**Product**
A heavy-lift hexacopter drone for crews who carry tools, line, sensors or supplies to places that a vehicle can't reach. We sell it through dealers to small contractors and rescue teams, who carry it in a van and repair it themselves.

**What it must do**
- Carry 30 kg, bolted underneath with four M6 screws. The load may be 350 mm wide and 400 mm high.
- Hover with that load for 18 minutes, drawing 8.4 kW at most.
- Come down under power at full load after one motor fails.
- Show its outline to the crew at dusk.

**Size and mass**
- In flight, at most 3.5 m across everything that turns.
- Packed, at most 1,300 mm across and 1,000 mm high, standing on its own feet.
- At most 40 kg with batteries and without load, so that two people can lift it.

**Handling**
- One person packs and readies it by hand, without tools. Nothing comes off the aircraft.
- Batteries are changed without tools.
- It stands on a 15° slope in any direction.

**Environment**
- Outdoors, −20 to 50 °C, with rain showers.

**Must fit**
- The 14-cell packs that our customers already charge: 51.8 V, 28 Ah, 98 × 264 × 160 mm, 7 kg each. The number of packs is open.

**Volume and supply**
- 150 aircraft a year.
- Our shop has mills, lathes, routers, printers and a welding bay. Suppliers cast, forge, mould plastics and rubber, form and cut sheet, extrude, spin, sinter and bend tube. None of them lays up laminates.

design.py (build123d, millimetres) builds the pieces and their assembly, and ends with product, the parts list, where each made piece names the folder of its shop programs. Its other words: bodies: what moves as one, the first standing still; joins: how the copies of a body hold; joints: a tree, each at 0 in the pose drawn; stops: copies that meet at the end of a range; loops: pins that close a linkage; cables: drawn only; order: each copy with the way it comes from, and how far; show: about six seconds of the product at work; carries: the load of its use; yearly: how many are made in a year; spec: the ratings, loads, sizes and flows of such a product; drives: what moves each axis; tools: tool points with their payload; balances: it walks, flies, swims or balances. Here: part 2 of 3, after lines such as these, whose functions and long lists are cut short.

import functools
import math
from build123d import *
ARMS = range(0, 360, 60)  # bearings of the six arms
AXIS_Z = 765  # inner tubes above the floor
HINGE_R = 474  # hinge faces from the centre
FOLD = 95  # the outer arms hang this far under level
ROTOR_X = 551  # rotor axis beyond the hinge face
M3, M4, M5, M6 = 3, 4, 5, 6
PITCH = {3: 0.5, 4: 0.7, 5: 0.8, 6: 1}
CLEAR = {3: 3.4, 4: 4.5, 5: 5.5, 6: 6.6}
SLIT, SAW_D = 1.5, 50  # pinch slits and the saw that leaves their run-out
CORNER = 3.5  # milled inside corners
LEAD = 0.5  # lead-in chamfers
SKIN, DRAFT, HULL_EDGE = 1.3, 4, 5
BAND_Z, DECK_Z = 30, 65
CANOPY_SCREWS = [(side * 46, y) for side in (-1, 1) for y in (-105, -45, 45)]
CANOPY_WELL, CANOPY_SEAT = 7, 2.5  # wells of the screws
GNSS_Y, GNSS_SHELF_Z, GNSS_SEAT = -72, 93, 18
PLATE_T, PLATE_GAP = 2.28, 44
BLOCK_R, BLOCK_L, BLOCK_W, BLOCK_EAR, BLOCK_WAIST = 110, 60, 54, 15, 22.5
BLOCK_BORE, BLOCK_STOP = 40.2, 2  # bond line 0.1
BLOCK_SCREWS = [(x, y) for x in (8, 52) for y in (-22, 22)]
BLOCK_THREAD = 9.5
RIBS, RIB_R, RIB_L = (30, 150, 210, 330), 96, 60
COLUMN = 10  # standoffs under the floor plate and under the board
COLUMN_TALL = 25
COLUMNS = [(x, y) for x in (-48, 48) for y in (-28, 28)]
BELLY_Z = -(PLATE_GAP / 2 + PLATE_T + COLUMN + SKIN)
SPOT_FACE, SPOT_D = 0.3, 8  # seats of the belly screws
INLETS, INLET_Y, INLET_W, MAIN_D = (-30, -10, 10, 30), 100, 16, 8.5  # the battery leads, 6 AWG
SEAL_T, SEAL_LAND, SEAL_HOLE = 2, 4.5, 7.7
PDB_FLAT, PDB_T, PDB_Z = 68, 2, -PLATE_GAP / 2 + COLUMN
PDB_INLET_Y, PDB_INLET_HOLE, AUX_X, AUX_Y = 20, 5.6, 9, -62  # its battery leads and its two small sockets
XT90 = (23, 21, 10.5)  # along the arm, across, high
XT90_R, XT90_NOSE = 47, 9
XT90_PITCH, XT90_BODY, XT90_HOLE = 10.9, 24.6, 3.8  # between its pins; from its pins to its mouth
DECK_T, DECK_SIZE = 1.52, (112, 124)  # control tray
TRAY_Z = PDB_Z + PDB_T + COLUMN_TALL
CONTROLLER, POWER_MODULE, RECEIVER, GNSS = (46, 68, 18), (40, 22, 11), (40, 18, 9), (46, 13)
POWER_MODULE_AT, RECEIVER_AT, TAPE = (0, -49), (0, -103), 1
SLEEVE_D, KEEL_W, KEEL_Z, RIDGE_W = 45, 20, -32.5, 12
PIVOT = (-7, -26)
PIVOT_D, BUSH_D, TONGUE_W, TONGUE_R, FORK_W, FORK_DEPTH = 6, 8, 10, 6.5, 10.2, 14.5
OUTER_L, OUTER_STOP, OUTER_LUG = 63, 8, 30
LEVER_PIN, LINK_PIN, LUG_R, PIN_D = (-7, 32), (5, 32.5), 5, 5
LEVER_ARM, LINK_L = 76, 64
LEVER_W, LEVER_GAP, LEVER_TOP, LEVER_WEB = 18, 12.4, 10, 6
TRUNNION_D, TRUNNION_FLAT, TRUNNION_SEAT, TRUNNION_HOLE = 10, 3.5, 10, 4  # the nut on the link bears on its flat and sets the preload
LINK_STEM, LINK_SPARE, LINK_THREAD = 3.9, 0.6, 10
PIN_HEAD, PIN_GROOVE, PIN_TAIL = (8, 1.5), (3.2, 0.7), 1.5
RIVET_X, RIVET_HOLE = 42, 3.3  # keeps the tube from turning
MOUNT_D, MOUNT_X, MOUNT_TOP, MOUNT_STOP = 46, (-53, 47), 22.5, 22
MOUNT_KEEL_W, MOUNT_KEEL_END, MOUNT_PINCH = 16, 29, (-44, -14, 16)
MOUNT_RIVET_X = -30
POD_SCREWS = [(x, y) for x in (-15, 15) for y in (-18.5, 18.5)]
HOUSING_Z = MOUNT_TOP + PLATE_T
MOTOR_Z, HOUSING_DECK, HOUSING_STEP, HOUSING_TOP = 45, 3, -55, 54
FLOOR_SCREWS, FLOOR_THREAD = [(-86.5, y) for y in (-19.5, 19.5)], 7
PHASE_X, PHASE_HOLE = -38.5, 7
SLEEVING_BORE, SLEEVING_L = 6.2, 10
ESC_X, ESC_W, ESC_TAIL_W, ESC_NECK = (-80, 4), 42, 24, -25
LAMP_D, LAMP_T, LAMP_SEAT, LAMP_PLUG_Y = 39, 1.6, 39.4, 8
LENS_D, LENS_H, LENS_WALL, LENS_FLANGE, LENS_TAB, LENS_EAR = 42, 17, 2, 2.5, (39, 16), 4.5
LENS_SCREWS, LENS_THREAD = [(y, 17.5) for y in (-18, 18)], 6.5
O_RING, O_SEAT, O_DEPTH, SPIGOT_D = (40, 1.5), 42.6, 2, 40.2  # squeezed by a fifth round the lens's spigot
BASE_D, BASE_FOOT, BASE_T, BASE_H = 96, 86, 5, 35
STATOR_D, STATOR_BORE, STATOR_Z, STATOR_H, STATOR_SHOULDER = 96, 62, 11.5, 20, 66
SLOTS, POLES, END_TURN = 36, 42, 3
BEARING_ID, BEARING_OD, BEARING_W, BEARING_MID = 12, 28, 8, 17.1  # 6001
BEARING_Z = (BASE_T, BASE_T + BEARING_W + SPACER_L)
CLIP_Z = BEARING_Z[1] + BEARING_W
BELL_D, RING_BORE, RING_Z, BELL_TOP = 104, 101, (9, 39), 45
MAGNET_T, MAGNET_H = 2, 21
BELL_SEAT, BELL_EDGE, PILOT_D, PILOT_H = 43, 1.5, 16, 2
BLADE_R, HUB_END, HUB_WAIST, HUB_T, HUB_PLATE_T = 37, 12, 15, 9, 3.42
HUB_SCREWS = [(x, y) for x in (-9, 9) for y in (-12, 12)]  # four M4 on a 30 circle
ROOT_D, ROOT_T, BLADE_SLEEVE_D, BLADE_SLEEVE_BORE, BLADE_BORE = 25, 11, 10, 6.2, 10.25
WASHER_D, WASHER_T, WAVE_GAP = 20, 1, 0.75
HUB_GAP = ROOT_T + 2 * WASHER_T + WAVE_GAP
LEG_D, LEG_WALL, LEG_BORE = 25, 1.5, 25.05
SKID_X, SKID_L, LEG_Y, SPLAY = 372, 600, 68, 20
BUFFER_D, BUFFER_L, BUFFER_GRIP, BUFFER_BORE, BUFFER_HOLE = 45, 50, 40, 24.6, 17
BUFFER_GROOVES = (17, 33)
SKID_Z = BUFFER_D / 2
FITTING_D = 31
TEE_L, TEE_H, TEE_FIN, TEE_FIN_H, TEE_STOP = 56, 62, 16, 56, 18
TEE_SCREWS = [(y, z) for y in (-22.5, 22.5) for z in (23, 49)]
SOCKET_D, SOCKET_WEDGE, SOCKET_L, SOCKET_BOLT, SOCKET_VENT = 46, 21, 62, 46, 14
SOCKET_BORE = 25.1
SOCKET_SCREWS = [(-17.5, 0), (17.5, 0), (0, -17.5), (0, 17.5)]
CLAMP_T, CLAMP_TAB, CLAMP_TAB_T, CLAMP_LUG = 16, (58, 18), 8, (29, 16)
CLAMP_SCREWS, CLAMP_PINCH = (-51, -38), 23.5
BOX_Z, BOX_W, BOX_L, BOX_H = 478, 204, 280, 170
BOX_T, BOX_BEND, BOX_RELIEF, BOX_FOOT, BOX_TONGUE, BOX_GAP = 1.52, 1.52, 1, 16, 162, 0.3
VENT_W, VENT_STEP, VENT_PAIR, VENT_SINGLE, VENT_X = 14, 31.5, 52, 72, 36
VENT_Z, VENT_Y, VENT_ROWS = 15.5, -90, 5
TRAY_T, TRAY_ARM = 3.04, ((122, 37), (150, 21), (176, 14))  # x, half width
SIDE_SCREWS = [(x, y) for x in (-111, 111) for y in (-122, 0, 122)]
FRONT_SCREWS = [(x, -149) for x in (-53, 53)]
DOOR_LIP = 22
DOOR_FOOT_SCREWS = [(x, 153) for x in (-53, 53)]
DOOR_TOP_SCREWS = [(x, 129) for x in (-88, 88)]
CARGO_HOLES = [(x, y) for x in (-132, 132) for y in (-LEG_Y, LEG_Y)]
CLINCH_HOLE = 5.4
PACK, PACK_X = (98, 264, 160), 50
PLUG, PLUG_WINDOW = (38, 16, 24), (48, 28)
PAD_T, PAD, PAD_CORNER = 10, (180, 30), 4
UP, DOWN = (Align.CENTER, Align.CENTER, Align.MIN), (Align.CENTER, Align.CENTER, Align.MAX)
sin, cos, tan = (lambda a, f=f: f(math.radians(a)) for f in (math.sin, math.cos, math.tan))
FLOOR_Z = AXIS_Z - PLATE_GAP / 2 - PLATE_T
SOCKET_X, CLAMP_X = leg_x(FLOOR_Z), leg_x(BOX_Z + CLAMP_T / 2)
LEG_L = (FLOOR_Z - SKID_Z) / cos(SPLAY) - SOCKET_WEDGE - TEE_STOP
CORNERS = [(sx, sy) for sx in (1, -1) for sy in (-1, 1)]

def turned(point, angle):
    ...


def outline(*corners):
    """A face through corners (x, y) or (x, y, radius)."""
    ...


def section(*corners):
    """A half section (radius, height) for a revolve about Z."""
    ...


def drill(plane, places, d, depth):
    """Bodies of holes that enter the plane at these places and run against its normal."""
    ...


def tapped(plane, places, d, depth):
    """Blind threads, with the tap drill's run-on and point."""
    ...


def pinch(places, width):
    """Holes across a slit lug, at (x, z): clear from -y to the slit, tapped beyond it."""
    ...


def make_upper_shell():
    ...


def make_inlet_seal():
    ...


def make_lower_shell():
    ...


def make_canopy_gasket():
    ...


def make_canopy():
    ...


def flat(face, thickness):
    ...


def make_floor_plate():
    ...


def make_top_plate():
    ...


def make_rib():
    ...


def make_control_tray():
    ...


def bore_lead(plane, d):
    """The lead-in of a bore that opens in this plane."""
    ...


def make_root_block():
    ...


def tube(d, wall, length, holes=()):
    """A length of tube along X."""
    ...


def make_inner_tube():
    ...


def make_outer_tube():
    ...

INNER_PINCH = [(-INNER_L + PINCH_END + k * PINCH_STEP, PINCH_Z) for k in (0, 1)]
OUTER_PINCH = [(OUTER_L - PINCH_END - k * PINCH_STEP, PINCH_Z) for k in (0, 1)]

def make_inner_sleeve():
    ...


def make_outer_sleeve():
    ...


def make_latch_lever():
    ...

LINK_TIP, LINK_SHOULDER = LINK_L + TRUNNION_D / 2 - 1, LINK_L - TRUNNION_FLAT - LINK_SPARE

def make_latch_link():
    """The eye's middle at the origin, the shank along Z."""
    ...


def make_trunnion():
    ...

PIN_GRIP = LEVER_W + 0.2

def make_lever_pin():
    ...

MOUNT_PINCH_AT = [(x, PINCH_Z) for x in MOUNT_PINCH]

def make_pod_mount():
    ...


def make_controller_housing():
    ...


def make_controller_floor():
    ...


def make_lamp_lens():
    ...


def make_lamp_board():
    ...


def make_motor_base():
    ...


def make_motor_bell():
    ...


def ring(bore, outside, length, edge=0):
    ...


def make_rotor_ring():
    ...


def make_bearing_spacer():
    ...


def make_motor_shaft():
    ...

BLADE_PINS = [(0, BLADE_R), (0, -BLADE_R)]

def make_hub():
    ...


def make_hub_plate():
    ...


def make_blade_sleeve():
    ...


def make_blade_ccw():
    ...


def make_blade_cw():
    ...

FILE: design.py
# ---------------------------------------------------------------- Landing gear
def make_leg():
    return tube(LEG_D, LEG_WALL, LEG_L, [(SOCKET_BOLT - SOCKET_WEDGE, CLEAR[M4], LEG_D)])


def make_skid():
    return tube(LEG_D, LEG_WALL, SKID_L)


SOCKET_FACE = Plane((0, 0, 0), (cos(SPLAY), 0, -sin(SPLAY)), (sin(SPLAY), 0, cos(SPLAY)))  # lies under the floor plate
SOCKET_CONE = SOCKET_WEDGE + (SOCKET_D - FITTING_D) / 2


def make_leg_socket():
    """The leg runs down Z."""
    r, bore = FITTING_D / 2, SOCKET_BORE / 2
    with BuildPart() as socket:
        revolve(section((SOCKET_VENT / 2, 10), (SOCKET_VENT / 2, -SOCKET_WEDGE), (bore, -SOCKET_WEDGE), (bore, LEAD - SOCKET_L), (bore + LEAD, -SOCKET_L), (r - LEAD, -SOCKET_L), (r, LEAD - SOCKET_L),
                        (r, -SOCKET_CONE), (SOCKET_D / 2, -SOCKET_WEDGE), (SOCKET_D / 2, 10)), Axis.Z)
        split(bisect_by=SOCKET_FACE, keep=Keep.BOTTOM)
        add(tapped(SOCKET_FACE, SOCKET_SCREWS, M4, BLOCK_THREAD) + drill(Plane.XZ.offset(FITTING_D), [(0, -SOCKET_BOLT)], CLEAR[M4], 2 * FITTING_D), mode=Mode.SUBTRACT)
    return socket.part


def tee_end():
    """Seen along the skid."""
    r = FITTING_D / 2
    return outline((-r, -r, r), (r, -r, r), (r, r), (-r, r))


def tee_plan():
    """The leg's socket and its two fins, seen along the leg."""
    with BuildSketch() as face:
        Circle(FITTING_D / 2 - 0.2)
        Rectangle(TEE_FIN, TEE_L)
        fillet(face.vertices().filter_by(lambda v: 1 < abs(v.Y) < FITTING_D / 2), 5)
    return face.sketch


def tee_side():
    return outline((-TEE_L / 2, -FITTING_D / 2), (TEE_L / 2, -FITTING_D / 2), (TEE_L / 2, TEE_FIN_H, 5), (FITTING_D / 2, TEE_H), (-FITTING_D / 2, TEE_H), (-TEE_L / 2, TEE_FIN_H, 5))


def make_skid_tee():
    """The skid along Y, the leg along Z. One slit and four screws pinch both."""
    end, plan, side, top, mouth = tee_end(), tee_plan(), tee_side(), Plane.XY.offset(TEE_H), Plane.XZ.offset(TEE_L / 2)
    with BuildPart() as tee:
        extrude(Plane.XZ * end, amount=TEE_L / 2, both=True)
        extrude(Plane.XY.offset(FITTING_D / 2) * plan, amount=TEE_H - FITTING_D / 2)
        extrude(Plane.YZ * side, amount=FITTING_D, both=True, mode=Mode.INTERSECT)
        add(drill(mouth, [(0, 0)], LEG_BORE, TEE_L) + drill(top, [(0, 0)], LEG_BORE, TEE_H - TEE_STOP) + [bore_lead(top, LEG_BORE), bore_lead(mouth, LEG_BORE)], mode=Mode.SUBTRACT)
        Box(SLIT, 2 * TEE_L, TEE_H, align=UP, mode=Mode.SUBTRACT)
        add(drill(Plane.YZ.offset(TEE_FIN / 2), TEE_SCREWS, CLEAR[M4], TEE_FIN / 2) + drill(Plane.YZ, TEE_SCREWS, M4, TEE_FIN / 2), mode=Mode.SUBTRACT)
    return tee.part


def buffer_outside():
    r = BUFFER_D / 2
    grooves = [corner for z in BUFFER_GROOVES for corner in ((r, z - 1.5), (r - 1, z - 0.5), (r - 1, z + 0.5), (r, z + 1.5))]
    return [(r, 0, 3), *grooves, (r, BUFFER_L, 3)]


def make_skid_buffer():
    with BuildPart() as buffer:
        revolve(section((BUFFER_BORE / 2 + 1, 0), *buffer_outside(), (BUFFER_HOLE / 2, BUFFER_L), (BUFFER_HOLE / 2, BUFFER_GRIP), (BUFFER_BORE / 2, BUFFER_GRIP), (BUFFER_BORE / 2, 2)), Axis.Z)
    return buffer.part


CLAMP_AXIS = Plane((0, 0, CLAMP_T / 2), (cos(SPLAY), 0, sin(SPLAY)), (-sin(SPLAY), 0, cos(SPLAY)))


def clamp_plan():
    with BuildSketch() as face:
        SlotCenterToCenter(6, FITTING_D)
        with Locations((-CLAMP_TAB[0] / 2, 0)):
            RectangleRounded(*CLAMP_TAB, 4)
        with Locations((CLAMP_LUG[0] / 2, 0)):
            RectangleRounded(*CLAMP_LUG, 1.5)
        fillet(face.vertices().filter_by(lambda v: 10 < abs(v.X) < FITTING_D / 2 + 3 and abs(v.Y) > 1), CORNER)
    return face.sketch


CLAMP_STEP = -24


def make_leg_clamp():
    """Its tab lies on the tray; the leg passes through at its splay."""
    plan = clamp_plan()
    with BuildPart() as clamp:
        extrude(plan, amount=CLAMP_T)
        with Locations((CLAMP_STEP, 0, CLAMP_TAB_T)):
            Box(60, 40, CLAMP_T, align=(Align.MAX, Align.CENTER, Align.MIN), mode=Mode.SUBTRACT)
        add(drill(CLAMP_AXIS.offset(30), [(0, 0)], LEG_BORE, 60) + drill(Plane.XY.offset(CLAMP_TAB_T), [(x, 0) for x in CLAMP_SCREWS], M4, CLAMP_TAB_T), mode=Mode.SUBTRACT)
        Box(40, SLIT, CLAMP_T, align=(Align.MIN, Align.CENTER, Align.MIN), mode=Mode.SUBTRACT)
        add(pinch([(CLAMP_PINCH, CLAMP_T / 2)], CLAMP_LUG[1]), mode=Mode.SUBTRACT)
    return clamp.part


# ---------------------------------------------------------------- Battery box
BEND_OUT = BOX_BEND + BOX_T


def vents(first, rows):
    """Rows of slots up the y axis, paired and single by turns."""
    with BuildSketch() as face:
        for row in range(rows):
            with Locations(*[(x, first + row * VENT_STEP) for x in ((0,) if row % 2 else (-VENT_X, VENT_X))]):
                SlotOverall(VENT_SINGLE if row % 2 else VENT_PAIR, VENT_W)
    return face.sketch


def roof_openings():
    slots = vents(VENT_Y, VENT_ROWS)
    with BuildSketch() as face:
        add(slots)
        with Locations((-PACK_X, INLET_Y), (PACK_X, INLET_Y)):
            RectangleRounded(*PLUG_WINDOW, 5)
        with Locations(*DOOR_TOP_SCREWS):
            Circle(CLINCH_HOLE / 2)
    return face.sketch


def wall_section(out, inner, foot=BOX_FOOT, top=BOX_H):
    """A wall of the box that stands at out: its flange on top reaches in to inner, its foot turns outward."""
    return outline((inner, top - BOX_T), (out - BOX_T, top - BOX_T, BOX_BEND), (out - BOX_T, 0, BEND_OUT), (out + foot, 0), (out + foot, BOX_T), (out, BOX_T, BOX_BEND), (out, top, BEND_OUT), (inner, top))


def make_box_hood():
    x, y, wall_vents, roof = BOX_W / 2, BOX_L / 2, vents(VENT_Z, VENT_ROWS), roof_openings()
    with BuildPart() as hood:
        extrude(Plane((0, 0, 0), (0, -1, 0), (-1, 0, 0)) * wall_section(y, -y), amount=x, both=True)
        with Locations(*[(side * (BOX_TONGUE / 2 + 15), -y, 0) for side in (-1, 1)]):
            Box(30, 2 * BOX_FOOT + 2, 2 * (BEND_OUT + BOX_RELIEF), mode=Mode.SUBTRACT)  # the foot is narrower than its wall
        extrude(Plane.XZ.offset(y) * wall_vents, amount=-BOX_T, mode=Mode.SUBTRACT)
        extrude(Plane.XY.offset(BOX_H) * roof, amount=-BOX_T, mode=Mode.SUBTRACT)
        add(drill(Plane.XY.offset(BOX_T), FRONT_SCREWS, CLEAR[M4], BOX_T), mode=Mode.SUBTRACT)
    return hood.part


def box_side_outline(bottom):
    """It fits into the hood's bend with either end."""
    y, top = BOX_L / 2 - BOX_T, BOX_H - BOX_T
    return outline((-y, bottom), (y, bottom), (y, top, BOX_BEND), (-y, top, BOX_BEND))


def make_box_side():
    x, shape, wall_vents = BOX_W / 2, box_side_outline(0), vents(VENT_Z, VENT_ROWS)
    with BuildPart() as side:
        extrude(Plane.XZ * wall_section(x, 0, top=2 * BOX_H), amount=BOX_L / 2, both=True)
        extrude(Plane.YZ * shape, amount=BOX_W, mode=Mode.INTERSECT)
        extrude(Plane.YZ * wall_vents, amount=x, mode=Mode.SUBTRACT)
        add(drill(Plane.XY.offset(BOX_T), SIDE_SCREWS, CLEAR[M4], BOX_T), mode=Mode.SUBTRACT)
    return side.part


DOOR_Y = BOX_L / 2 + BOX_GAP + BEND_OUT  # outer face
DOOR_W, DOOR_FOOT = BOX_W - 4, 19


def make_box_door():
    wall_vents, top = vents(VENT_Z, VENT_ROWS), BOX_H + BOX_T
    with BuildPart() as door:
        extrude(Plane.YZ * wall_section(DOOR_Y, DOOR_Y - DOOR_LIP, DOOR_FOOT, top), amount=DOOR_W / 2, both=True)
        extrude(Plane.XZ.offset(-DOOR_Y) * wall_vents, amount=BOX_T, mode=Mode.SUBTRACT)
        add(drill(Plane.XY.offset(BOX_T), DOOR_FOOT_SCREWS, CLEAR[M5], BOX_T) + drill(Plane.XY.offset(top), DOOR_TOP_SCREWS, CLEAR[M5], BOX_T), mode=Mode.SUBTRACT)
    return door.part


TRAY_SCREWS = [(sx * (CLAMP_X + x), sy * LEG_Y) for sx, sy in CORNERS for x in CLAMP_SCREWS]


def tray_face():
    x, y, front, rear = BOX_W / 2 + BOX_FOOT, BOX_L / 2, BOX_L / 2 + BOX_FOOT, DOOR_Y + DOOR_FOOT
    arm = [(x, -TRAY_ARM[0][1] - 1, 3), *[(reach, -half, 8) for reach, half in TRAY_ARM[1:]]]
    arm += [(reach, -half, r) for reach, half, r in arm[::-1]]
    half = [(BOX_TONGUE / 2, -front, 3), (BOX_TONGUE / 2, -y, 2), (x, -y, 4), *[(reach, at + across, r) for at in (-LEG_Y, LEG_Y) for reach, across, r in arm], (x, y, 4), (DOOR_W / 2, y, 2), (DOOR_W / 2, rear, 3)]
    shape = outline(*half, *[(-px, py, r) for px, py, r in half[::-1]])
    with BuildSketch() as face:
        add(shape)
        with GridLocations(2 * PACK_X, 62, 2, 4):
            RectangleRounded(58, 42, 10, mode=Mode.SUBTRACT)
        for places, d in ((SIDE_SCREWS + FRONT_SCREWS + TRAY_SCREWS, CLEAR[M4]), (DOOR_FOOT_SCREWS, CLINCH_HOLE), (CARGO_HOLES, CLEAR[M6])):
            with Locations(*places):
                Circle(d / 2, mode=Mode.SUBTRACT)
    return face.sketch


def make_battery_tray():
    return flat(tray_face(), TRAY_T)


def make_battery_pad():
    return flat(RectangleRounded(*PAD, PAD_CORNER), PAD_T)


# ---------------------------------------------------------------- Distribution board
def pdb_corners():
    return [turned((PDB_FLAT / cos(30), 0), a + 30) for a in ARMS]


def outlet_pin(bearing, side):
    return turned((XT90_R + XT90[0] - XT90_BODY, side * XT90_PITCH / 2), bearing)


def make_distribution_board():
    plan, top = outline(*pdb_corners()), Plane.XY.offset(PDB_T)
    with BuildPart() as board:
        extrude(plan, amount=PDB_T)
        add(drill(top, COLUMNS, 3.2, PDB_T) + drill(top, [(x, PDB_INLET_Y) for x in INLETS], PDB_INLET_HOLE, PDB_T), mode=Mode.SUBTRACT)
        add(drill(top, [outlet_pin(a, side) for a in ARMS for side in (-1, 1)], XT90_HOLE, PDB_T), mode=Mode.SUBTRACT)
    return board.part


# ---------------------------------------------------------------- Bought parts
CAP_HEADS = {3: (5.5, 2.5), 4: (7, 3), 5: (8.5, 4)}  # ISO 4762: head, key
BUTTON_HEADS = {3: (5.7, 1.65, 2), 6: (10.5, 3.3, 4)}  # ISO 7380: head, height, key
LOCK_NUTS = {4: (7, 3.2, 5), 5: (8, 4.7, 6.2)}  # ISO 10511: across flats, hexagon, height
PIVOT_BOLT = (10, 4.5, 9.5, 3.86, 2.4)  # ISO 7379 6 x 20: head, its height, thread, neck, its length
THUMB_HEAD, THUMB_L = (16, 3.5), 8
SET_SCREW_L = 6


def hexagonal(across, z, height):
    return Solid.extrude(Pos(0, 0, z) * outline(*[turned((across / 2 / cos(30), 0), a) for a in ARMS]), (0, 0, height))


def shank(d, length):
    return [(d / 2, 0), (d / 2, 0.6 * PITCH[d] - length), (d / 2 - 0.6 * PITCH[d], -length), (0, -length)]


@functools.cache
def make_cap_screw(d, length):
    head, key = CAP_HEADS[d]
    with BuildPart() as screw:
        revolve(section((0, d), (0.45 * head, d), (head / 2, 0.9 * d), (head / 2, 0), *shank(d, length)), Axis.Z)
        add(hexagonal(key, d, -0.55 * d), mode=Mode.SUBTRACT)
    return screw.part


@functools.cache
def make_button_screw(d, length):
    head, high, key = BUTTON_HEADS[d]
    with BuildPart() as screw:
        revolve(section((0, high), (0.23 * head, high), (0.42 * head, 0.6 * high), (head / 2, 0.15 * high), (head / 2, 0), *shank(d, length)), Axis.Z)
        add(hexagonal(key, high, -0.6 * high), mode=Mode.SUBTRACT)
    return screw.part


@functools.cache
def make_lock_nut(d):
    across, hexagon_h, high = LOCK_NUTS[d]
    with BuildPart() as nut:
        add(hexagonal(across, 0, hexagon_h))
        Cylinder(0.47 * across, high, align=UP)
        Hole(d / 2)
    return nut.part


def make_pivot_bolt():
    head, high, thread, neck, neck_l = PIVOT_BOLT
    with BuildPart() as bolt:
        revolve(section((0, KEEL_W + high), (head / 2 - 0.4, KEEL_W + high), (head / 2, KEEL_W + high - 0.4), (head / 2, KEEL_W), (PIVOT_D / 2 - 0.01, KEEL_W), (PIVOT_D / 2 - 0.01, 0), (neck / 2, 0), (neck / 2, -neck_l),
                        (M5 / 2, -neck_l), *shank(M5, thread)[1:]), Axis.Z)
        add(hexagonal(3, KEEL_W + high, -2.4), mode=Mode.SUBTRACT)
    return bolt.part


def make_set_screw():
    with BuildPart() as screw:
        revolve(section((0, 0), *shank(M3, SET_SCREW_L)), Axis.Z)
        add(hexagonal(1.5, 0, -2), mode=Mode.SUBTRACT)
    return screw.part


def make_pivot_washer():
    return ring(5.3, 10, WASHER_T)


def make_o_ring():
    with BuildPart() as seal:
        Torus(sum(O_RING) / 2, O_RING[1] / 2)
    return seal.part


def make_pivot_bush():
    return ring(PIVOT_D + 0.02, BUSH_D, TONGUE_W, 0.2)


def make_link_pin():
    with BuildPart() as pin:
        Cylinder(PIN_D / 2, RIDGE_W, align=UP)
        chamfer(pin.edges().filter_by(GeomType.CIRCLE), LEAD)
    return pin.part


def make_e_clip():
    with BuildPart() as clip:
        with BuildSketch():
            Circle(3.5)
            Circle(PIN_GROOVE[0] / 2, mode=Mode.SUBTRACT)
            Rectangle(4, 2.7, align=(Align.MIN, Align.CENTER), mode=Mode.SUBTRACT)
        extrude(amount=0.6)
    return clip.part


def make_clinch_nut():
    with BuildPart() as nut:
        revolve(section((M4 / 2, 2), (3.95, 2), (3.95, 0), (CLINCH_HOLE / 2, 0), (CLINCH_HOLE / 2, -0.9), (M4 / 2, -0.9)), Axis.Z)
    return nut.part


def make_thumb_screw():
    with BuildPart() as screw:
        revolve(section((0, THUMB_HEAD[1]), (THUMB_HEAD[0] / 2, THUMB_HEAD[1]), (THUMB_HEAD[0] / 2, 0), *shank(M4, THUMB_L)), Axis.Z)
        with PolarLocations(THUMB_HEAD[0] / 2, 24):
            Box(0.7, 0.7, THUMB_HEAD[1], rotation=(0, 0, 45), align=UP, mode=Mode.SUBTRACT)
    return screw.part


def make_bearing_inner():
    return ring(BEARING_ID, BEARING_MID, BEARING_W)


def make_bearing_outer():
    return ring(BEARING_MID + 0.1, BEARING_OD, BEARING_W, 0.3)


STATOR_YOKE, TOOTH_W, SHOE = 34.5, 3.2, (46.6, 6.6)


@functools.cache
def make_stator_core():
    tooth = [(STATOR_YOKE, -TOOTH_W / 2), (SHOE[0], -TOOTH_W / 2), (STATOR_D / 2 - 0.2, -SHOE[1] / 2), (STATOR_D / 2 - 0.2, SHOE[1] / 2), (SHOE[0], TOOTH_W / 2), (STATOR_YOKE, TOOTH_W / 2)]
    lamination = outline(*[turned(corner, 360 * k / SLOTS) for k in range(SLOTS) for corner in tooth])
    with BuildPart() as core:
        extrude(lamination, amount=STATOR_H)
        Hole(STATOR_BORE / 2)
    return core.part


def make_stator_winding():
    """A coil on each tooth, and the ring of links under them."""
    inner, outer, width = STATOR_YOKE + 1.5, SHOE[0] - 0.3, 5.9
    coil = outline((-width / 2, -END_TURN), (width / 2, -END_TURN), (width / 2, STATOR_H + 1.5), (1.2, STATOR_H + END_TURN), (-1.2, STATOR_H + END_TURN), (-width / 2, STATOR_H + 1.5)) - Pos(0, STATOR_H / 2) * Rectangle(TOOTH_W, STATOR_H)
    one = Solid.extrude(Plane.YZ.offset(inner) * coil.face(), (outer - inner, 0, 0))
    with BuildPart() as winding:
        with Locations((0, 0, -END_TURN - 1)):
            Cylinder(inner + 5, 2, align=UP)
            Cylinder(inner + 0.5, 2, align=UP, mode=Mode.SUBTRACT)
        with PolarLocations(0, SLOTS):
            add(one)
    return winding.part


def make_magnet_set():
    with BuildPart() as magnets:
        Cylinder(RING_BORE / 2 - 0.03, MAGNET_H, align=UP)
        Hole(RING_BORE / 2 - MAGNET_T)
        with PolarLocations(RING_BORE / 2 - MAGNET_T, POLES):
            Box(2 * MAGNET_T - 1, 1, MAGNET_H, align=UP, mode=Mode.SUBTRACT)
    return magnets.part


def make_phase_sleeving():
    return ring(SLEEVING_BORE, PHASE_HOLE + 0.04, SLEEVING_L)


def make_blade_washer():
    return ring(10.5, WASHER_D, WASHER_T)


def make_wave_washer():
    return ring(10.5, 20, 0.5)


ESC_T, ESC_PLUG_Z = 2.1, 8  # board on its thermal adhesive; height of its terminals


def make_speed_controller():
    # Drawn without its potting
    plan = outline((ESC_X[0], -ESC_W / 2), (ESC_NECK, -ESC_W / 2), (ESC_NECK, -ESC_TAIL_W / 2), (ESC_X[1], -ESC_TAIL_W / 2), (ESC_X[1], ESC_TAIL_W / 2), (ESC_NECK, ESC_TAIL_W / 2), (ESC_NECK, ESC_W / 2), (ESC_X[0], ESC_W / 2))
    with BuildPart() as esc:
        extrude(plan, amount=ESC_T)
        with Locations((-69, 0, ESC_T)), GridLocations(11, 13, 2, 3):
            Cylinder(5, 20, align=UP)  # link capacitors
        with Locations((-50, 0, ESC_T), (-31, 0, ESC_T)), GridLocations(0, 13, 1, 3):
            Box(9, 10, 2.3, align=UP)  # the bridge
        with Locations((PHASE_X, 0, ESC_T)):
            Box(6, 30, 2, align=UP)  # phase terminals
        with Locations((-15, 0, ESC_T)):
            Box(9, 9, 1.5, align=UP)  # controller
        with Locations((ESC_X[1] - 4, 0, ESC_T)):
            Box(8, 20, 13, align=UP)  # supply, signal and lamp terminals
    return esc.part


PLUG_GRIP = 0.015


def make_arm_socket():
    """Its mouth at x = 0, facing +x."""
    with BuildPart() as socket:
        Box(*XT90, align=(Align.MAX, Align.CENTER, Align.MIN))
        extrude(Plane.YZ * Pos(0, XT90[2] / 2) * keyed(), amount=-XT90_NOSE, mode=Mode.SUBTRACT)
    return socket.part


def keyed(grip=0, size=(XT90[1] - 2, XT90[2] - 2)):
    """A plug's nose, with two corners cut off so that it goes in one way only."""
    y, z = size[0] / 2 + grip, size[1] / 2 + grip
    return outline((-y, -z), (y - 2.5, -z), (y, 2.5 - z), (y, z - 2.5), (y - 2.5, z), (-y, z))


def make_arm_plug():
    with BuildPart() as plug:
        Box(XT90[0] - 4, *XT90[1:], align=(Align.MIN, Align.CENTER, Align.MIN))
        extrude(Plane.YZ * Pos(0, XT90[2] / 2) * keyed(PLUG_GRIP), amount=-XT90_NOSE)
    return plug.part


def module(size, sockets=()):
    """A cased unit on its foam tape, with a row of sockets in each side that faces along x."""
    with BuildPart() as case:
        with BuildSketch():
            RectangleRounded(*size[:2], 3)
        extrude(amount=size[2] + TAPE)
        chamfer(case.edges().group_by(Axis.Z)[-1], 1)
        for y in sockets:
            with Locations(*[(side * size[0] / 2, y, TAPE + size[2] / 2) for side in (-1, 1)]):
                Box(4, 9, 5, mode=Mode.SUBTRACT)
    return case.part


SIGNAL_Y = (-26, 0, 26)


def make_flight_controller():
    return module(CONTROLLER, (*SIGNAL_Y, -13, 13))


def make_power_module():
    return module(POWER_MODULE, (0,))


def make_radio_receiver():
    return module(RECEIVER, (0,))


def make_gnss_receiver():
    with BuildPart() as puck:
        Cylinder(GNSS[0] / 2, GNSS[1] + TAPE, align=UP)
        chamfer(puck.edges().group_by(Axis.Z)[-1], 3)
    return puck.part


PLUG_NOSE = (34, 12, 14)


def make_battery_pack():
    with BuildPart() as pack:
        Box(*PACK, align=UP)
        fillet(pack.edges().filter_by(Axis.Y), 5)
        extrude(Pos(0, INLET_Y, PACK[2]) * keyed(size=PLUG_NOSE), amount=-PLUG_NOSE[2], mode=Mode.SUBTRACT)
        with Locations((0, PACK[1] / 2, PACK[2] - 25)):
            Box(60, 30, 16, mode=Mode.SUBTRACT)  # grip
    return pack.part


def make_battery_plug():
    with BuildPart() as plug:
        Box(*PLUG, align=UP)
        fillet(plug.edges().filter_by(Axis.Z), 5)
        extrude(keyed(PLUG_GRIP, PLUG_NOSE), amount=-PLUG_NOSE[2])
    return plug.part


# ---------------------------------------------------------------- Units from the catalogue
HEXAGON_STANDOFF_M = 3  # thread, major diameter
HEXAGON_STANDOFF_L = 10  # length
HEXAGON_STANDOFF_AF = 5.5  # width across flats
HEXAGON_STANDOFF_DEPTH = 5.0  # thread depth from each end; half of L where it runs right through


def make_hexagon_standoff_standoff():
    up = (Align.CENTER, Align.CENTER, Align.MIN)
    with BuildPart() as standoff:
        Cylinder(0.59 * HEXAGON_STANDOFF_AF, HEXAGON_STANDOFF_L, align=up)
        chamfer(standoff.edges().filter_by(GeomType.CIRCLE), 0.08 * HEXAGON_STANDOFF_AF)  # turned ends, which cut the hexagon's corners
        with BuildSketch():
            RegularPolygon(HEXAGON_STANDOFF_AF / 2, 6, major_radius=False, rotation=30)
        extrude(amount=HEXAGON_STANDOFF_L, mode=Mode.INTERSECT)
        with Locations((0, 0, 0), (0, 0, HEXAGON_STANDOFF_L - HEXAGON_STANDOFF_DEPTH)):
            Cylinder(HEXAGON_STANDOFF_M / 2, HEXAGON_STANDOFF_DEPTH, align=up, mode=Mode.SUBTRACT)  # threads, at their major diameter
    return standoff.part


HEXAGON_STANDOFF_MALE_M = 3  # both threads, major diameter
HEXAGON_STANDOFF_MALE_PITCH = 0.5  # thread pitch
HEXAGON_STANDOFF_MALE_STUD = 6  # stud length
HEXAGON_STANDOFF_MALE_AF = 5.5  # width across flats
HEXAGON_STANDOFF_MALE_DEPTH = 6  # female thread depth


def make_hexagon_standoff_male_standoff(length):
    up, down = (Align.CENTER, Align.CENTER, Align.MIN), (Align.CENTER, Align.CENTER, Align.MAX)
    with BuildPart() as standoff:
        Cylinder(0.59 * HEXAGON_STANDOFF_MALE_AF, length, align=up)
        chamfer(standoff.edges().filter_by(GeomType.CIRCLE), 0.08 * HEXAGON_STANDOFF_MALE_AF)  # turned ends, which cut the hexagon's corners
        with BuildSketch():
            RegularPolygon(HEXAGON_STANDOFF_MALE_AF / 2, 6, major_radius=False, rotation=30)
        extrude(amount=length, mode=Mode.INTERSECT)
        with Locations((0, 0, length)):
            Cylinder(HEXAGON_STANDOFF_MALE_M / 2, HEXAGON_STANDOFF_MALE_DEPTH, align=down, mode=Mode.SUBTRACT)  # female thread, at its major diameter
        Cylinder(HEXAGON_STANDOFF_MALE_M / 2 - 0.65 * HEXAGON_STANDOFF_MALE_PITCH, 1.5 * HEXAGON_STANDOFF_MALE_PITCH, align=down)  # undercut
        with Locations((0, 0, -1.5 * HEXAGON_STANDOFF_MALE_PITCH)):
            Cylinder(HEXAGON_STANDOFF_MALE_M / 2, HEXAGON_STANDOFF_MALE_STUD - 1.5 * HEXAGON_STANDOFF_MALE_PITCH, align=down)  # stud
        chamfer(standoff.edges().group_by(Axis.Z)[0], 0.6 * HEXAGON_STANDOFF_MALE_PITCH)
    return standoff.part


INTERNAL_CIRCLIP_T = 1.2  # ring thickness
INTERNAL_CIRCLIP_LUG = 4.8  # height of the lugs, across the ring
INTERNAL_CIRCLIP_B = 2.9  # ring's width opposite the gap
INTERNAL_CIRCLIP_HOLE = 2  # plier holes
INTERNAL_CIRCLIP_GROOVE = 29.4  # groove diameter
INTERNAL_CIRCLIP_GAP = 5.4  # gap between the lugs, fitted

def make_internal_circlip_ring():
    outer = INTERNAL_CIRCLIP_GROOVE / 2  # it presses on the groove's floor
    reach, across = outer - INTERNAL_CIRCLIP_LUG + INTERNAL_CIRCLIP_HOLE, INTERNAL_CIRCLIP_GAP / 2 + INTERNAL_CIRCLIP_HOLE  # a plier hole from the middle of the ring, and of the gap
    turn = math.asin(across / reach)
    with BuildPart() as ring:
        with BuildSketch() as flat:
            Circle(outer + INTERNAL_CIRCLIP_B)
            with Locations((0, -0.2 * INTERNAL_CIRCLIP_B)):
                Circle(outer - 0.8 * INTERNAL_CIRCLIP_B, mode=Mode.SUBTRACT)  # off centre: the ring thins towards its lugs
            with Locations(Location((0, 0, 0), (0, 0, math.degrees(turn)))):
                with Locations((-INTERNAL_CIRCLIP_GAP / 4, -outer)):
                    Rectangle(2 * INTERNAL_CIRCLIP_HOLE + INTERNAL_CIRCLIP_GAP / 2, 2 * INTERNAL_CIRCLIP_LUG)
            mirror(about=Plane.YZ)
            Circle(outer, mode=Mode.INTERSECT)
            Rectangle(INTERNAL_CIRCLIP_GAP, 2 * outer, align=(Align.CENTER, Align.MAX), mode=Mode.SUBTRACT)
            fillet(flat.vertices(), 0.2 * INTERNAL_CIRCLIP_B)
            with Locations(*[(side * across, -reach * math.cos(turn)) for side in (-1, 1)]):
                Circle(INTERNAL_CIRCLIP_HOLE / 2, mode=Mode.SUBTRACT)  # for the pliers
        extrude(amount=INTERNAL_CIRCLIP_T)
    return ring.part


BLIND_RIVET_D = 3.2  # body diameter
BLIND_RIVET_GRIP = 4.6  # stack that it is drawn set in
BLIND_RIVET_HEAD = 6.7  # head diameter
BLIND_RIVET_RIM = 0.45  # thickness of the head's rim, over the sheet
BLIND_RIVET_CROWN = 1.3  # height of the head over the sheet
BLIND_RIVET_SINK = 0.0  # depth of the 120 degree countersink, 0 for a dome head
BLIND_RIVET_BULB = 4.6  # diameter of the set blind end
BLIND_RIVET_MANDREL = 2  # mandrel diameter


def make_blind_rivet_body():
    bore, back = BLIND_RIVET_MANDREL / 2, -BLIND_RIVET_GRIP
    with BuildPart() as body:
        with BuildSketch(Plane.XZ):
            with BuildLine():
                Polyline((BLIND_RIVET_HEAD / 2, BLIND_RIVET_RIM), (BLIND_RIVET_HEAD / 2, 0), (BLIND_RIVET_D / 2, -BLIND_RIVET_SINK), (BLIND_RIVET_D / 2, back))
                Spline((BLIND_RIVET_D / 2, back), (BLIND_RIVET_BULB / 2, back - 0.4 * BLIND_RIVET_D), (0.54 * BLIND_RIVET_D, back - BLIND_RIVET_D), tangents=((1, 0), (-0.2, -1)))  # swollen by the mandrel
                Polyline((0.54 * BLIND_RIVET_D, back - BLIND_RIVET_D), (bore, back - BLIND_RIVET_D), (bore, BLIND_RIVET_CROWN))
                ThreePointArc((bore, BLIND_RIVET_CROWN), (0.32 * BLIND_RIVET_HEAD, BLIND_RIVET_RIM + 0.72 * (BLIND_RIVET_CROWN - BLIND_RIVET_RIM)), (BLIND_RIVET_HEAD / 2, BLIND_RIVET_RIM))
            make_face()
        revolve(axis=Axis.Z)
    return body.part


def make_blind_rivet_mandrel():
    top, tail = 0.3 * BLIND_RIVET_CROWN, -BLIND_RIVET_GRIP - BLIND_RIVET_D
    with BuildPart() as mandrel:
        with Locations((0, 0, (top + tail) / 2)):
            Cylinder(BLIND_RIVET_MANDREL / 2, top - tail)  # broken off inside the head
        with Locations((0, 0, tail - 0.2 * BLIND_RIVET_D)):
            Cylinder(0.46 * BLIND_RIVET_D, 0.4 * BLIND_RIVET_D)
        fillet(mandrel.edges().group_by(Axis.Z)[0], 0.25 * BLIND_RIVET_D)
    return mandrel.part


RIVET_NUT_D = 3  # thread
RIVET_NUT_BODY = 4.9  # body diameter
RIVET_NUT_HEAD = 8  # head diameter
RIVET_NUT_HT = 0.8  # head thickness
RIVET_NUT_L = 9  # whole length before setting
RIVET_NUT_TL = 3.7  # threaded length, at the far end
RIVET_NUT_NECK = 3.7  # bore of the thin-walled neck


def make_rivet_nut_nut():
    with BuildPart() as nut:
        Cylinder(RIVET_NUT_HEAD / 2, RIVET_NUT_HT, align=(Align.CENTER, Align.CENTER, Align.MIN))
        Cylinder(RIVET_NUT_BODY / 2, RIVET_NUT_L - RIVET_NUT_HT, align=(Align.CENTER, Align.CENTER, Align.MAX))
        chamfer(nut.faces().sort_by(Axis.Z)[0].edges(), 0.4)
        with Locations((0, 0, (RIVET_NUT_HT - RIVET_NUT_L) / 2 - 0.3)):
            with PolarLocations(RIVET_NUT_BODY / 2, 24):  # straight knurl
                Box(0.3, 0.06 * RIVET_NUT_BODY, RIVET_NUT_L - RIVET_NUT_HT - 0.6, mode=Mode.SUBTRACT)
        Cylinder(RIVET_NUT_D / 2, 3 * RIVET_NUT_L, mode=Mode.SUBTRACT)
        with Locations((0, 0, RIVET_NUT_HT - RIVET_NUT_L + RIVET_NUT_TL)):  # the neck that folds
            Cylinder(RIVET_NUT_NECK / 2, RIVET_NUT_L, align=(Align.CENTER, Align.CENTER, Align.MIN), mode=Mode.SUBTRACT)
    return nut.part


# ---------------------------------------------------------------- Places
def swing(point, angle):
    """A point (x, z) of the outer sleeve, with the arm folded by this angle."""
    x, z = turned((point[0] - PIVOT[0], point[1] - PIVOT[1]), -angle)
    return (PIVOT[0] + x, PIVOT[1] + z)


def toggle(angle):
    """Rise of the lever, and bearing of the link from its eye, with the arm folded by this angle."""
    eye = swing(LINK_PIN, angle)
    span, way = math.dist(LEVER_PIN, eye), math.degrees(math.atan2(eye[1] - LEVER_PIN[1], eye[0] - LEVER_PIN[0]))
    rise = way + math.degrees(math.acos((LEVER_ARM ** 2 + span ** 2 - LINK_L ** 2) / (2 * LEVER_ARM * span)))
    return rise, math.degrees(math.atan2(LEVER_PIN[1] + LEVER_ARM * sin(rise) - eye[1], LEVER_PIN[0] + LEVER_ARM * cos(rise) - eye[0]))


def xz(point, y=0):
    return Pos(point[0], y, point[1])


LEVER_RISE, LINK_RISE = toggle(FOLD)
DEAD_CENTRE = math.degrees(math.atan2(LINK_PIN[1] - LEVER_PIN[1], LINK_PIN[0] - LEVER_PIN[0]))
PAST_CENTRE = math.degrees(math.asin((LEVER_WEB - LUG_R) / math.dist(LEVER_PIN, LINK_PIN)))  # then the lever's web lies on the outer lug
LOCKED = round(DEAD_CENTRE - PAST_CENTRE * LEVER_ARM / LINK_L - LINK_RISE - FOLD, 1)  # the link's swing from folded to latched
FLIP, FROM_FRONT, FROM_REAR, ALONG_X = Rot(180, 0, 0), Rot(90, 0, 0), Rot(-90, 0, 0), Rot(0, 90, 0)  # turn a screw's head down, to -y, to +y, to +x
HULL, BOX = Pos(0, 0, AXIS_Z), Pos(0, 0, BOX_Z)
ROOTS = [HULL * Rot(0, 0, a) for a in ARMS]
BLOCKS = [p * Pos(BLOCK_R, 0, 0) for p in ROOTS]
HINGES = [p * Pos(HINGE_R, 0, 0) for p in ROOTS]
OUTERS = [p * xz(PIVOT) * Rot(0, FOLD, 0) * xz(PIVOT).inverse() for p in HINGES]
LEVERS = [p * xz(LEVER_PIN) * Rot(0, -LEVER_RISE, 0) for p in HINGES]
LINKS = [p * xz(swing(LINK_PIN, FOLD)) * Rot(0, 90 - LINK_RISE, 0) for p in HINGES]
TRUNNIONS = [p * Pos(0, 0, LINK_L) * Rot(0, -90, 0) * FROM_FRONT for p in LINKS]
PODS = [p * Pos(ROTOR_X, 0, 0) for p in OUTERS]
TIPS = [p * Plane.YZ.offset(MOUNT_X[1]).location for p in PODS]
MOTORS = [p * Pos(0, 0, MOTOR_Z) for p in PODS]
HUBS = [p * Pos(0, 0, BELL_TOP) for p in MOTORS]
BLADE_SEATS = [p * Pos(x, y, HUB_T) for p in HUBS for x, y in BLADE_PINS]
BLADES = [p * Pos(0, 0, WASHER_T + ROOT_T / 2) * Rot(0, 0, 180) for p in BLADE_SEATS]
CCW = [k // 2 % 2 == 0 for k in range(len(BLADES))]  # rotors 1, 3 and 5
SIDES = [Rot(0, 0, 90 - 90 * sx) for sx, sy in CORNERS]
SPLAYED = Rot(0, -SPLAY, 0)
SOCKETS = [Pos(sx * SOCKET_X, sy * LEG_Y, FLOOR_Z) * turn * SPLAYED for (sx, sy), turn in zip(CORNERS, SIDES)]
TEES = [Pos(sx * SKID_X, sy * LEG_Y, SKID_Z) * turn * SPLAYED for (sx, sy), turn in zip(CORNERS, SIDES)]
CLAMPS = [Pos(sx * CLAMP_X, sy * LEG_Y, BOX_Z) * turn for (sx, sy), turn in zip(CORNERS, SIDES)]
BUFFERS = [Pos(sx * SKID_X, sy * (SKID_L / 2 - BUFFER_GRIP), SKID_Z) * Rot(-90 * sy, 0, 0) for sx, sy in CORNERS]
FLOOR, TOP = Pos(0, 0, FLOOR_Z), HULL * Pos(0, 0, PLATE_GAP / 2)
BOARD, AVIONICS = HULL * Pos(0, 0, PDB_Z), HULL * Pos(0, 0, TRAY_Z + DECK_T)
OUTLETS = [p * Pos(XT90_R + XT90[0], 0, PDB_Z + PDB_T) for p in ROOTS]
PACK_Y = (DOOR_Y - BOX_L / 2) / 2  # the packs stand between the pads of front wall and door
PACKS = [BOX * Pos(side * PACK_X, PACK_Y, 0) for side in (-1, 1)]
PAD_Z = VENT_Z + VENT_STEP * 1.5
PAD_AT = [*[BOX * Pos(0, y, BOX_H - BOX_T - PAD_T) for y in (-113, 66)], BOX * Pos(0, BOX_T - BOX_L / 2, PAD_Z) * FROM_REAR, BOX * Pos(0, DOOR_Y - BOX_T, PAD_Z) * FROM_FRONT]


if __name__ == "__main__":
    cap, button = make_cap_screw, make_button_screw
    block, rib, inner_tube, outer_tube, leg, skid = make_root_block(), make_rib(), make_inner_tube(), make_outer_tube(), make_leg(), make_skid()
    inner_sleeve, outer_sleeve, lever, link, trunnion, lever_pin = make_inner_sleeve(), make_outer_sleeve(), make_latch_lever(), make_latch_link(), make_trunnion(), make_lever_pin()
    pivot_bolt, pivot_washer, bush, link_pin, e_clip, set_screw = make_pivot_bolt(), make_pivot_washer(), make_pivot_bush(), make_link_pin(), make_e_clip(), make_set_screw()
    rivet, mandrel = make_blind_rivet_body(), make_blind_rivet_mandrel()
    mount, esc_floor, housing, esc = make_pod_mount(), make_controller_floor(), make_controller_housing(), make_speed_controller()
    lamp, o_ring, lens, inlet_seal = make_lamp_board(), make_o_ring(), make_lamp_lens(), make_inlet_seal()
    base, core, winding, race, cone, circlip = make_motor_base(), make_stator_core(), make_stator_winding(), make_bearing_outer(), make_bearing_inner(), make_internal_circlip_ring()
    spacer, shaft, bell, rotor_ring, magnets, sleeving = make_bearing_spacer(), make_motor_shaft(), make_motor_bell(), make_rotor_ring(), make_magnet_set(), make_phase_sleeving()
    hub, hub_plate, blade_sleeve, washer, wave, blade_ccw, blade_cw = make_hub(), make_hub_plate(), make_blade_sleeve(), make_blade_washer(), make_wave_washer(), make_blade_ccw(), make_blade_cw()
    socket, tee, clamp, buffer = make_leg_socket(), make_skid_tee(), make_leg_clamp(), make_skid_buffer()
    outlet, plug, rivet_nut, clinch_nut, thumb_screw = make_arm_socket(), make_arm_plug(), make_rivet_nut_nut(), make_clinch_nut(), make_thumb_screw()
    belly_post, board_post, tray_post = make_hexagon_standoff_male_standoff(COLUMN), make_hexagon_standoff_standoff(), make_hexagon_standoff_male_standoff(COLUMN_TALL)
    box_side, pack, pack_plug, pad = make_box_side(), make_battery_pack(), make_battery_plug(), make_battery_pad()
    assembly = Compound(children=[
        FLOOR * make_floor_plate(),  # Floor plate-1
        TOP * make_top_plate(),  # Top plate-1
        *[p * block for p in BLOCKS],  # Root block
        *[p * Pos(x, y, -PLATE_GAP / 2 - PLATE_T) * FLIP * cap(M4, 10) for p in BLOCKS for x, y in BLOCK_SCREWS],  # Floor screw with thread lock
        *[p * Pos(x, y, PLATE_GAP / 2 + PLATE_T) * cap(M4, 10) for p in BLOCKS for x, y in BLOCK_SCREWS],  # Top screw with thread lock
        *[HULL * Rot(0, 0, a) * Pos(RIB_R, PLATE_T / 2, 0) * FROM_FRONT * rib for a in RIBS],  # Rib
        *[p * Pos(BLOCK_STOP, 0, 0) * inner_tube for p in BLOCKS],  # Inner tube
        HULL * make_lower_shell(),  # Lower shell-1
        HULL * make_upper_shell(),  # Upper shell-1
        HULL * Pos(0, 0, DECK_Z) * make_canopy_gasket(),  # Canopy gasket-1
        HULL * make_canopy(),  # Canopy-1
        *[HULL * Pos(x, y, DECK_Z) * rivet_nut for x, y in CANOPY_SCREWS],  # Rivet nut
        *[HULL * Pos(x, y, DECK_Z + RIVET_NUT_HT + CANOPY_SEAT) * cap(M3, 12) for x, y in CANOPY_SCREWS],  # Canopy screw
        *[p * inlet_seal for p in (HULL * Pos(0, 0, BELLY_Z + SKIN), FLOOR * Pos(0, 0, -SEAL_T))],  # Inlet seal
        *[FLOOR * Pos(x, y, 0) * FLIP * belly_post for x, y in COLUMNS],  # Belly standoff
        *[HULL * Pos(x, y, BELLY_Z + SPOT_FACE) * FLIP * button(M3, 6) for x, y in COLUMNS],  # Belly screw
        *[FLOOR * Pos(x, y, PLATE_T) * board_post for x, y in COLUMNS],  # Board standoff
        BOARD * make_distribution_board(),  # Distribution board-1
        *[p * outlet for p in OUTLETS],  # Arm socket
        *[p * plug for p in OUTLETS],  # Arm plug
        *[BOARD * Pos(x, y, PDB_T) * tray_post for x, y in COLUMNS],  # Tray standoff
        HULL * Pos(0, 0, TRAY_Z) * make_control_tray(),  # Control tray-1
        *[AVIONICS * Pos(x, y, 0) * button(M3, 6) for x, y in COLUMNS],  # Control tray screw
        AVIONICS * make_flight_controller(),  # Flight controller-1
        AVIONICS * Pos(*POWER_MODULE_AT, 0) * make_power_module(),  # Power module-1
        TOP * Pos(*RECEIVER_AT, PLATE_T) * make_radio_receiver(),  # Radio receiver-1
        HULL * Pos(0, GNSS_Y, GNSS_SHELF_Z) * make_gnss_receiver(),  # GNSS receiver-1
        *[p * inner_sleeve for p in HINGES],  # Inner sleeve
        *[p * xz(at, -KEEL_W / 2) * FROM_FRONT * cap(M4, 20) for p in HINGES for at in INNER_PINCH],  # Inner pinch screw
        *[p * xz(PIVOT, KEEL_W / 2) * FROM_FRONT * pivot_bolt for p in HINGES],  # Pivot bolt
        *[p * xz(PIVOT, KEEL_W / 2) * FROM_REAR * pivot_washer for p in HINGES],  # Pivot washer
        *[p * xz(PIVOT, KEEL_W / 2 + WASHER_T) * FROM_REAR * make_lock_nut(M5) for p in HINGES],  # Pivot nut
        *[p * xz(LEVER_PIN, -PIN_GRIP / 2) * FROM_REAR * lever_pin for p in HINGES],  # Lever pin
        *[p * xz(LEVER_PIN, PIN_GRIP / 2) * FROM_REAR * e_clip for p in HINGES],  # E-clip
        *[p * lever for p in LEVERS],  # Latch lever
        *[p * link for p in LINKS],  # Latch link
        *[p * Pos(0, 0, LINK_L - TRUNNION_FLAT) * FLIP * make_lock_nut(M5) for p in LINKS],  # Link nut
        *[p * trunnion for p in TRUNNIONS],  # Trunnion
        *[p * Pos(0, 0, LINK_STEM / 2 + SET_SCREW_L) * set_screw for p in TRUNNIONS],  # Link set screw
        *[p * outer_sleeve for p in OUTERS],  # Outer sleeve
        *[p * xz(PIVOT, TONGUE_W / 2) * FROM_FRONT * bush for p in OUTERS],  # Pivot bush
        *[p * xz(LINK_PIN, RIDGE_W / 2) * FROM_FRONT * link_pin for p in OUTERS],  # Link pin
        *[p * xz(at, -KEEL_W / 2) * FROM_FRONT * cap(M4, 20) for p in OUTERS for at in OUTER_PINCH],  # Outer pinch screw
        *[p * Pos(RIVET_X, -SLEEVE_D / 2, 0) * FROM_FRONT * rivet for p in OUTERS],  # Sleeve rivet
        *[p * Pos(RIVET_X, -SLEEVE_D / 2, 0) * FROM_FRONT * mandrel for p in OUTERS],  # Sleeve rivet mandrel
        *[p * Pos(OUTER_STOP, 0, 0) * outer_tube for p in OUTERS],  # Outer tube
        *[p * mount for p in PODS],  # Pod mount
        *[p * xz(at, -MOUNT_KEEL_W / 2) * FROM_FRONT * cap(M4, 16) for p in PODS for at in MOUNT_PINCH_AT],  # Mount pinch screw
        *[p * Pos(MOUNT_RIVET_X, -MOUNT_D / 2, 0) * FROM_FRONT * rivet for p in PODS],  # Mount rivet
        *[p * Pos(MOUNT_RIVET_X, -MOUNT_D / 2, 0) * FROM_FRONT * mandrel for p in PODS],  # Mount rivet mandrel
        *[p * Pos(0, 0, -O_DEPTH - LAMP_T) * lamp for p in TIPS],  # Lamp board
        *[p * Pos(0, 0, -O_DEPTH / 2) * o_ring for p in TIPS],  # Lens O-ring
        *[p * lens for p in TIPS],  # Lamp lens
        *[p * Pos(x, y, LENS_FLANGE) * cap(M3, 8) for p in TIPS for x, y in LENS_SCREWS],  # Lens screw
        *[p * Pos(0, 0, MOUNT_TOP) * esc_floor for p in PODS],  # Controller floor
        *[p * Pos(0, 0, HOUSING_Z) * esc for p in PODS],  # Speed controller
        *[p * Pos(0, 0, HOUSING_Z) * housing for p in PODS],  # Controller housing
        *[p * Pos(x, y, MOUNT_TOP) * FLIP * cap(M3, 8) for p in PODS for x, y in FLOOR_SCREWS],  # Housing screw
        *[p * base for p in MOTORS],  # Motor base
        *[p * Pos(x, y, BASE_T) * cap(M4, 35) for p in MOTORS for x, y in POD_SCREWS],  # Motor screw with thread lock
        *[p * Pos(PHASE_X, 0, -HOUSING_DECK - 1) * sleeving for p in MOTORS],  # Phase sleeving
        *[p * Pos(0, 0, STATOR_Z) * core for p in MOTORS],  # Stator core
        *[p * Pos(0, 0, STATOR_Z) * winding for p in MOTORS],  # Stator winding
        *[p * Pos(0, 0, z) * race for p in MOTORS for z in BEARING_Z],  # Bearing outer ring
        *[p * Pos(0, 0, z) * cone for p in MOTORS for z in BEARING_Z],  # Bearing inner ring
        *[p * Pos(0, 0, CLIP_Z + 0.1) * circlip for p in MOTORS],  # Bore circlip
        *[p * Pos(0, 0, BEARING_Z[0] + BEARING_W) * spacer for p in MOTORS],  # Bearing spacer
        *[p * shaft for p in MOTORS],  # Motor shaft
        *[p * bell for p in MOTORS],  # Motor bell
        *[p * Pos(0, 0, RING_Z[0]) * rotor_ring for p in MOTORS],  # Rotor ring
        *[p * Pos(0, 0, STATOR_Z + (STATOR_H - MAGNET_H) / 2) * magnets for p in MOTORS],  # Magnet set
        *[p * Pos(0, 0, PILOT_H) * cap(M5, 12) for p in HUBS],  # Bell screw with thread lock
        *[p * hub for p in HUBS],  # Propeller hub
        *[p * Pos(0, 0, HUB_T + HUB_GAP) * hub_plate for p in HUBS],  # Hub plate
        *[p * Pos(x, y, HUB_T + HUB_GAP + HUB_PLATE_T) * cap(M4, 35) for p in HUBS for x, y in HUB_SCREWS],  # Hub screw with thread lock
        *[p * blade_sleeve for p in BLADE_SEATS],  # Pivot sleeve
        *[p * washer for p in BLADE_SEATS],  # Lower washer
        *[p * Pos(0, 0, WASHER_T + ROOT_T) * washer for p in BLADE_SEATS],  # Upper washer
        *[p * Pos(0, 0, 2 * WASHER_T + ROOT_T) * wave for p in BLADE_SEATS],  # Wave washer
        *[p * Pos(0, 0, HUB_GAP + HUB_PLATE_T) * button(M6, 25) for p in BLADE_SEATS],  # Pivot screw with thread lock
        *[p * blade_ccw for p, ccw in zip(BLADES, CCW) if ccw],  # Propeller blade CCW
        *[p * blade_cw for p, ccw in zip(BLADES, CCW) if not ccw],  # Propeller blade CW
        *[p * socket for p in SOCKETS],  # Leg socket
        *[p * SOCKET_FACE.location * Pos(x, y, PLATE_T) * cap(M4, 10) for p in SOCKETS for x, y in SOCKET_SCREWS],  # Socket screw with thread lock
        *[p * Pos(0, 0, -SOCKET_WEDGE) * ALONG_X * leg for p in SOCKETS],  # Leg
        *[p * Pos(0, -FITTING_D / 2, -SOCKET_BOLT) * FROM_FRONT * cap(M4, 40) for p in SOCKETS],  # Leg bolt
        *[p * Pos(0, FITTING_D / 2, -SOCKET_BOLT) * FROM_REAR * make_lock_nut(M4) for p in SOCKETS],  # Leg nut
        *[p * clamp for p in CLAMPS],  # Leg clamp
        *[p * Pos(CLAMP_PINCH, -CLAMP_LUG[1] / 2, CLAMP_T / 2) * FROM_FRONT * cap(M4, 16) for p in CLAMPS],  # Clamp screw
        *[p * tee for p in TEES],  # Skid tee
        *[p * Pos(TEE_FIN / 2, y, z) * ALONG_X * cap(M4, 16) for p in TEES for y, z in TEE_SCREWS],  # Tee screw
        *[Pos(side * SKID_X, -SKID_L / 2, SKID_Z) * Rot(0, 0, 90) * skid for side in (1, -1)],  # Skid
        *[p * buffer for p in BUFFERS],  # Skid buffer
        BOX * Pos(0, 0, -TRAY_T) * make_battery_tray(),  # Battery tray-1
        *[BOX * Pos(x, y, -TRAY_T) * FLIP * cap(M4, 10) for x, y in TRAY_SCREWS],  # Tray screw with thread lock
        BOX * make_box_hood(),  # Box hood-1
        *[BOX * Rot(0, 0, a) * box_side for a in (0, 180)],  # Box side
        *[BOX * Pos(x, y, BOX_T) * cap(M4, 12) for x, y in SIDE_SCREWS + FRONT_SCREWS],  # Hood screw
        *[BOX * Pos(x, y, -TRAY_T) * FLIP * make_lock_nut(M4) for x, y in SIDE_SCREWS + FRONT_SCREWS],  # Hood nut
        BOX * make_box_door(),  # Box door-1
        *[BOX * Pos(x, y, z) * FLIP * clinch_nut for places, z in ((DOOR_FOOT_SCREWS, -TRAY_T), (DOOR_TOP_SCREWS, BOX_H - BOX_T)) for x, y in places],  # Clinch nut
        *[BOX * Pos(x, y, z) * thumb_screw for places, z in ((DOOR_FOOT_SCREWS, BOX_T), (DOOR_TOP_SCREWS, BOX_H + BOX_T)) for x, y in places],  # Thumb screw
        *[p * pad for p in PAD_AT],  # Battery pad
        *[p * pack for p in PACKS],  # Battery pack
        *[p * Pos(0, INLET_Y, PACK[2]) * pack_plug for p in PACKS],  # Battery plug
    ])


# ---------------------------------------------------------------- Product
def at(place, x=0, y=0, z=0):
    return [round(v, 3) for v in (place * Pos(x, y, z)).position]


def way(place, x, y, z):
    return [round(v, 6) for v in ((place * Pos(x, y, z)).position - place.position).normalized()]


def copies(name, k=0, each=1):
    """The k-th set of so many copies."""
    return [f"{name}-{k * each + i + 1}" for i in range(each)]


def made(name, material, finish, **more):
    return {name: {"folder": name.lower().replace(" ", "_"), "material": material, "finish": finish, **more}}


def bought(names, sold_as, **more):
    return {name: {"bought": sold_as, **more} for name in names.split(", ")}


def thread(male, d, start, end):
    return {"male": male, "d": d, "pitch": PITCH[d], "from": start, "to": end}


def standoff_threads(length):
    return [thread(True, M3, [0, 0, -1.5 * PITCH[M3]], [0, 0, -HEXAGON_STANDOFF_MALE_STUD]), thread(False, M3, [0, 0, length], [0, 0, length - HEXAGON_STANDOFF_MALE_DEPTH])]


ALU, ALU_HARD, ALU_SHEET, STAINLESS = "aluminium 6061-T6", "aluminium 7075-T6", "aluminium 5052-H32", "stainless steel 303"
BLACK, SHELL, CARBON = "black anodised", "#38383a plastic", "#303032 plastic"
BRIGHT = {"finish": "stainless steel"}
RIVET = "blind rivet 3.2 x 8, dome, stainless A2, ISO 15983, grip 3 to 5"
STATOR = "wound stator 9620 for a sensorless outrunner motor, 36 slots, 100 KV, 58.8 V, 120 A peak"
PIECES = {
    **made("Floor plate", ALU, BLACK), **made("Top plate", ALU, BLACK), **made("Rib", ALU, BLACK), **made("Root block", ALU, BLACK), **made("Control tray", ALU_SHEET, BLACK),
    **made("Upper shell", "ASA", SHELL), **made("Lower shell", "ASA", SHELL), **made("Canopy", "ASA", SHELL), **made("Canopy gasket", "foam", "black foam"), **made("Inlet seal", "rubber EPDM", "black rubber"),
    **made("Distribution board", "FR4", "green"), **made("Lamp board", "FR4", "white"),
    **made("Inner sleeve", ALU, BLACK), **made("Outer sleeve", ALU, BLACK), **made("Latch lever", ALU_HARD, BLACK), **made("Lever pin", STAINLESS, "stainless steel"),
    **made("Latch link", STAINLESS, "stainless steel", threads=[thread(True, M5, [0, 0, LINK_SHOULDER], [0, 0, LINK_SHOULDER - LINK_THREAD])]),
    **made("Trunnion", STAINLESS, "stainless steel", threads=[thread(False, M3, [0, 0, LEVER_W / 2], [0, 0, 0])]),
    **made("Pod mount", ALU, BLACK), **made("Controller floor", ALU, BLACK), **made("Controller housing", ALU, BLACK), **made("Lamp lens", "PC", "#f2f2f2 plastic"),
    **made("Motor base", ALU, BLACK), **made("Motor bell", ALU, BLACK), **made("Rotor ring", "mild steel S235", "#2a2a2c paint"), **made("Motor shaft", STAINLESS, "stainless steel"), **made("Bearing spacer", STAINLESS, "stainless steel"),
    **made("Propeller hub", ALU_HARD, BLACK), **made("Hub plate", ALU_HARD, BLACK), **made("Pivot sleeve", STAINLESS, "stainless steel"),
    **made("Propeller blade CCW", "PA6-GF30", CARBON), **made("Propeller blade CW", "PA6-GF30", CARBON),
    **made("Leg socket", ALU, BLACK), **made("Leg clamp", ALU, BLACK), **made("Skid tee", ALU, BLACK), **made("Skid buffer", "rubber EPDM", "black rubber"),
    **made("Battery tray", ALU, BLACK), **made("Box hood", ALU_SHEET, "#444446 paint"), **made("Box side", ALU_SHEET, "#444446 paint"), **made("Box door", ALU_SHEET, "#444446 paint"), **made("Battery pad", "foam", "black foam"),
    # The tubes come cut to length; their rivet and bolt holes are drilled through the fittings at assembly
    **bought("Inner tube", "carbon fibre tube 40 x 37, 345 long", material="carbon fibre", finish=CARBON, grams=97),
    **bought("Outer tube", "carbon fibre tube 40 x 37, 565 long", material="carbon fibre", finish=CARBON, grams=159),
    **bought("Leg", "carbon fibre tube 25 x 22, 725 long", material="carbon fibre", finish=CARBON, grams=124),
    **bought("Skid", "carbon fibre tube 25 x 22, 600 long", material="carbon fibre", finish=CARBON, grams=103),
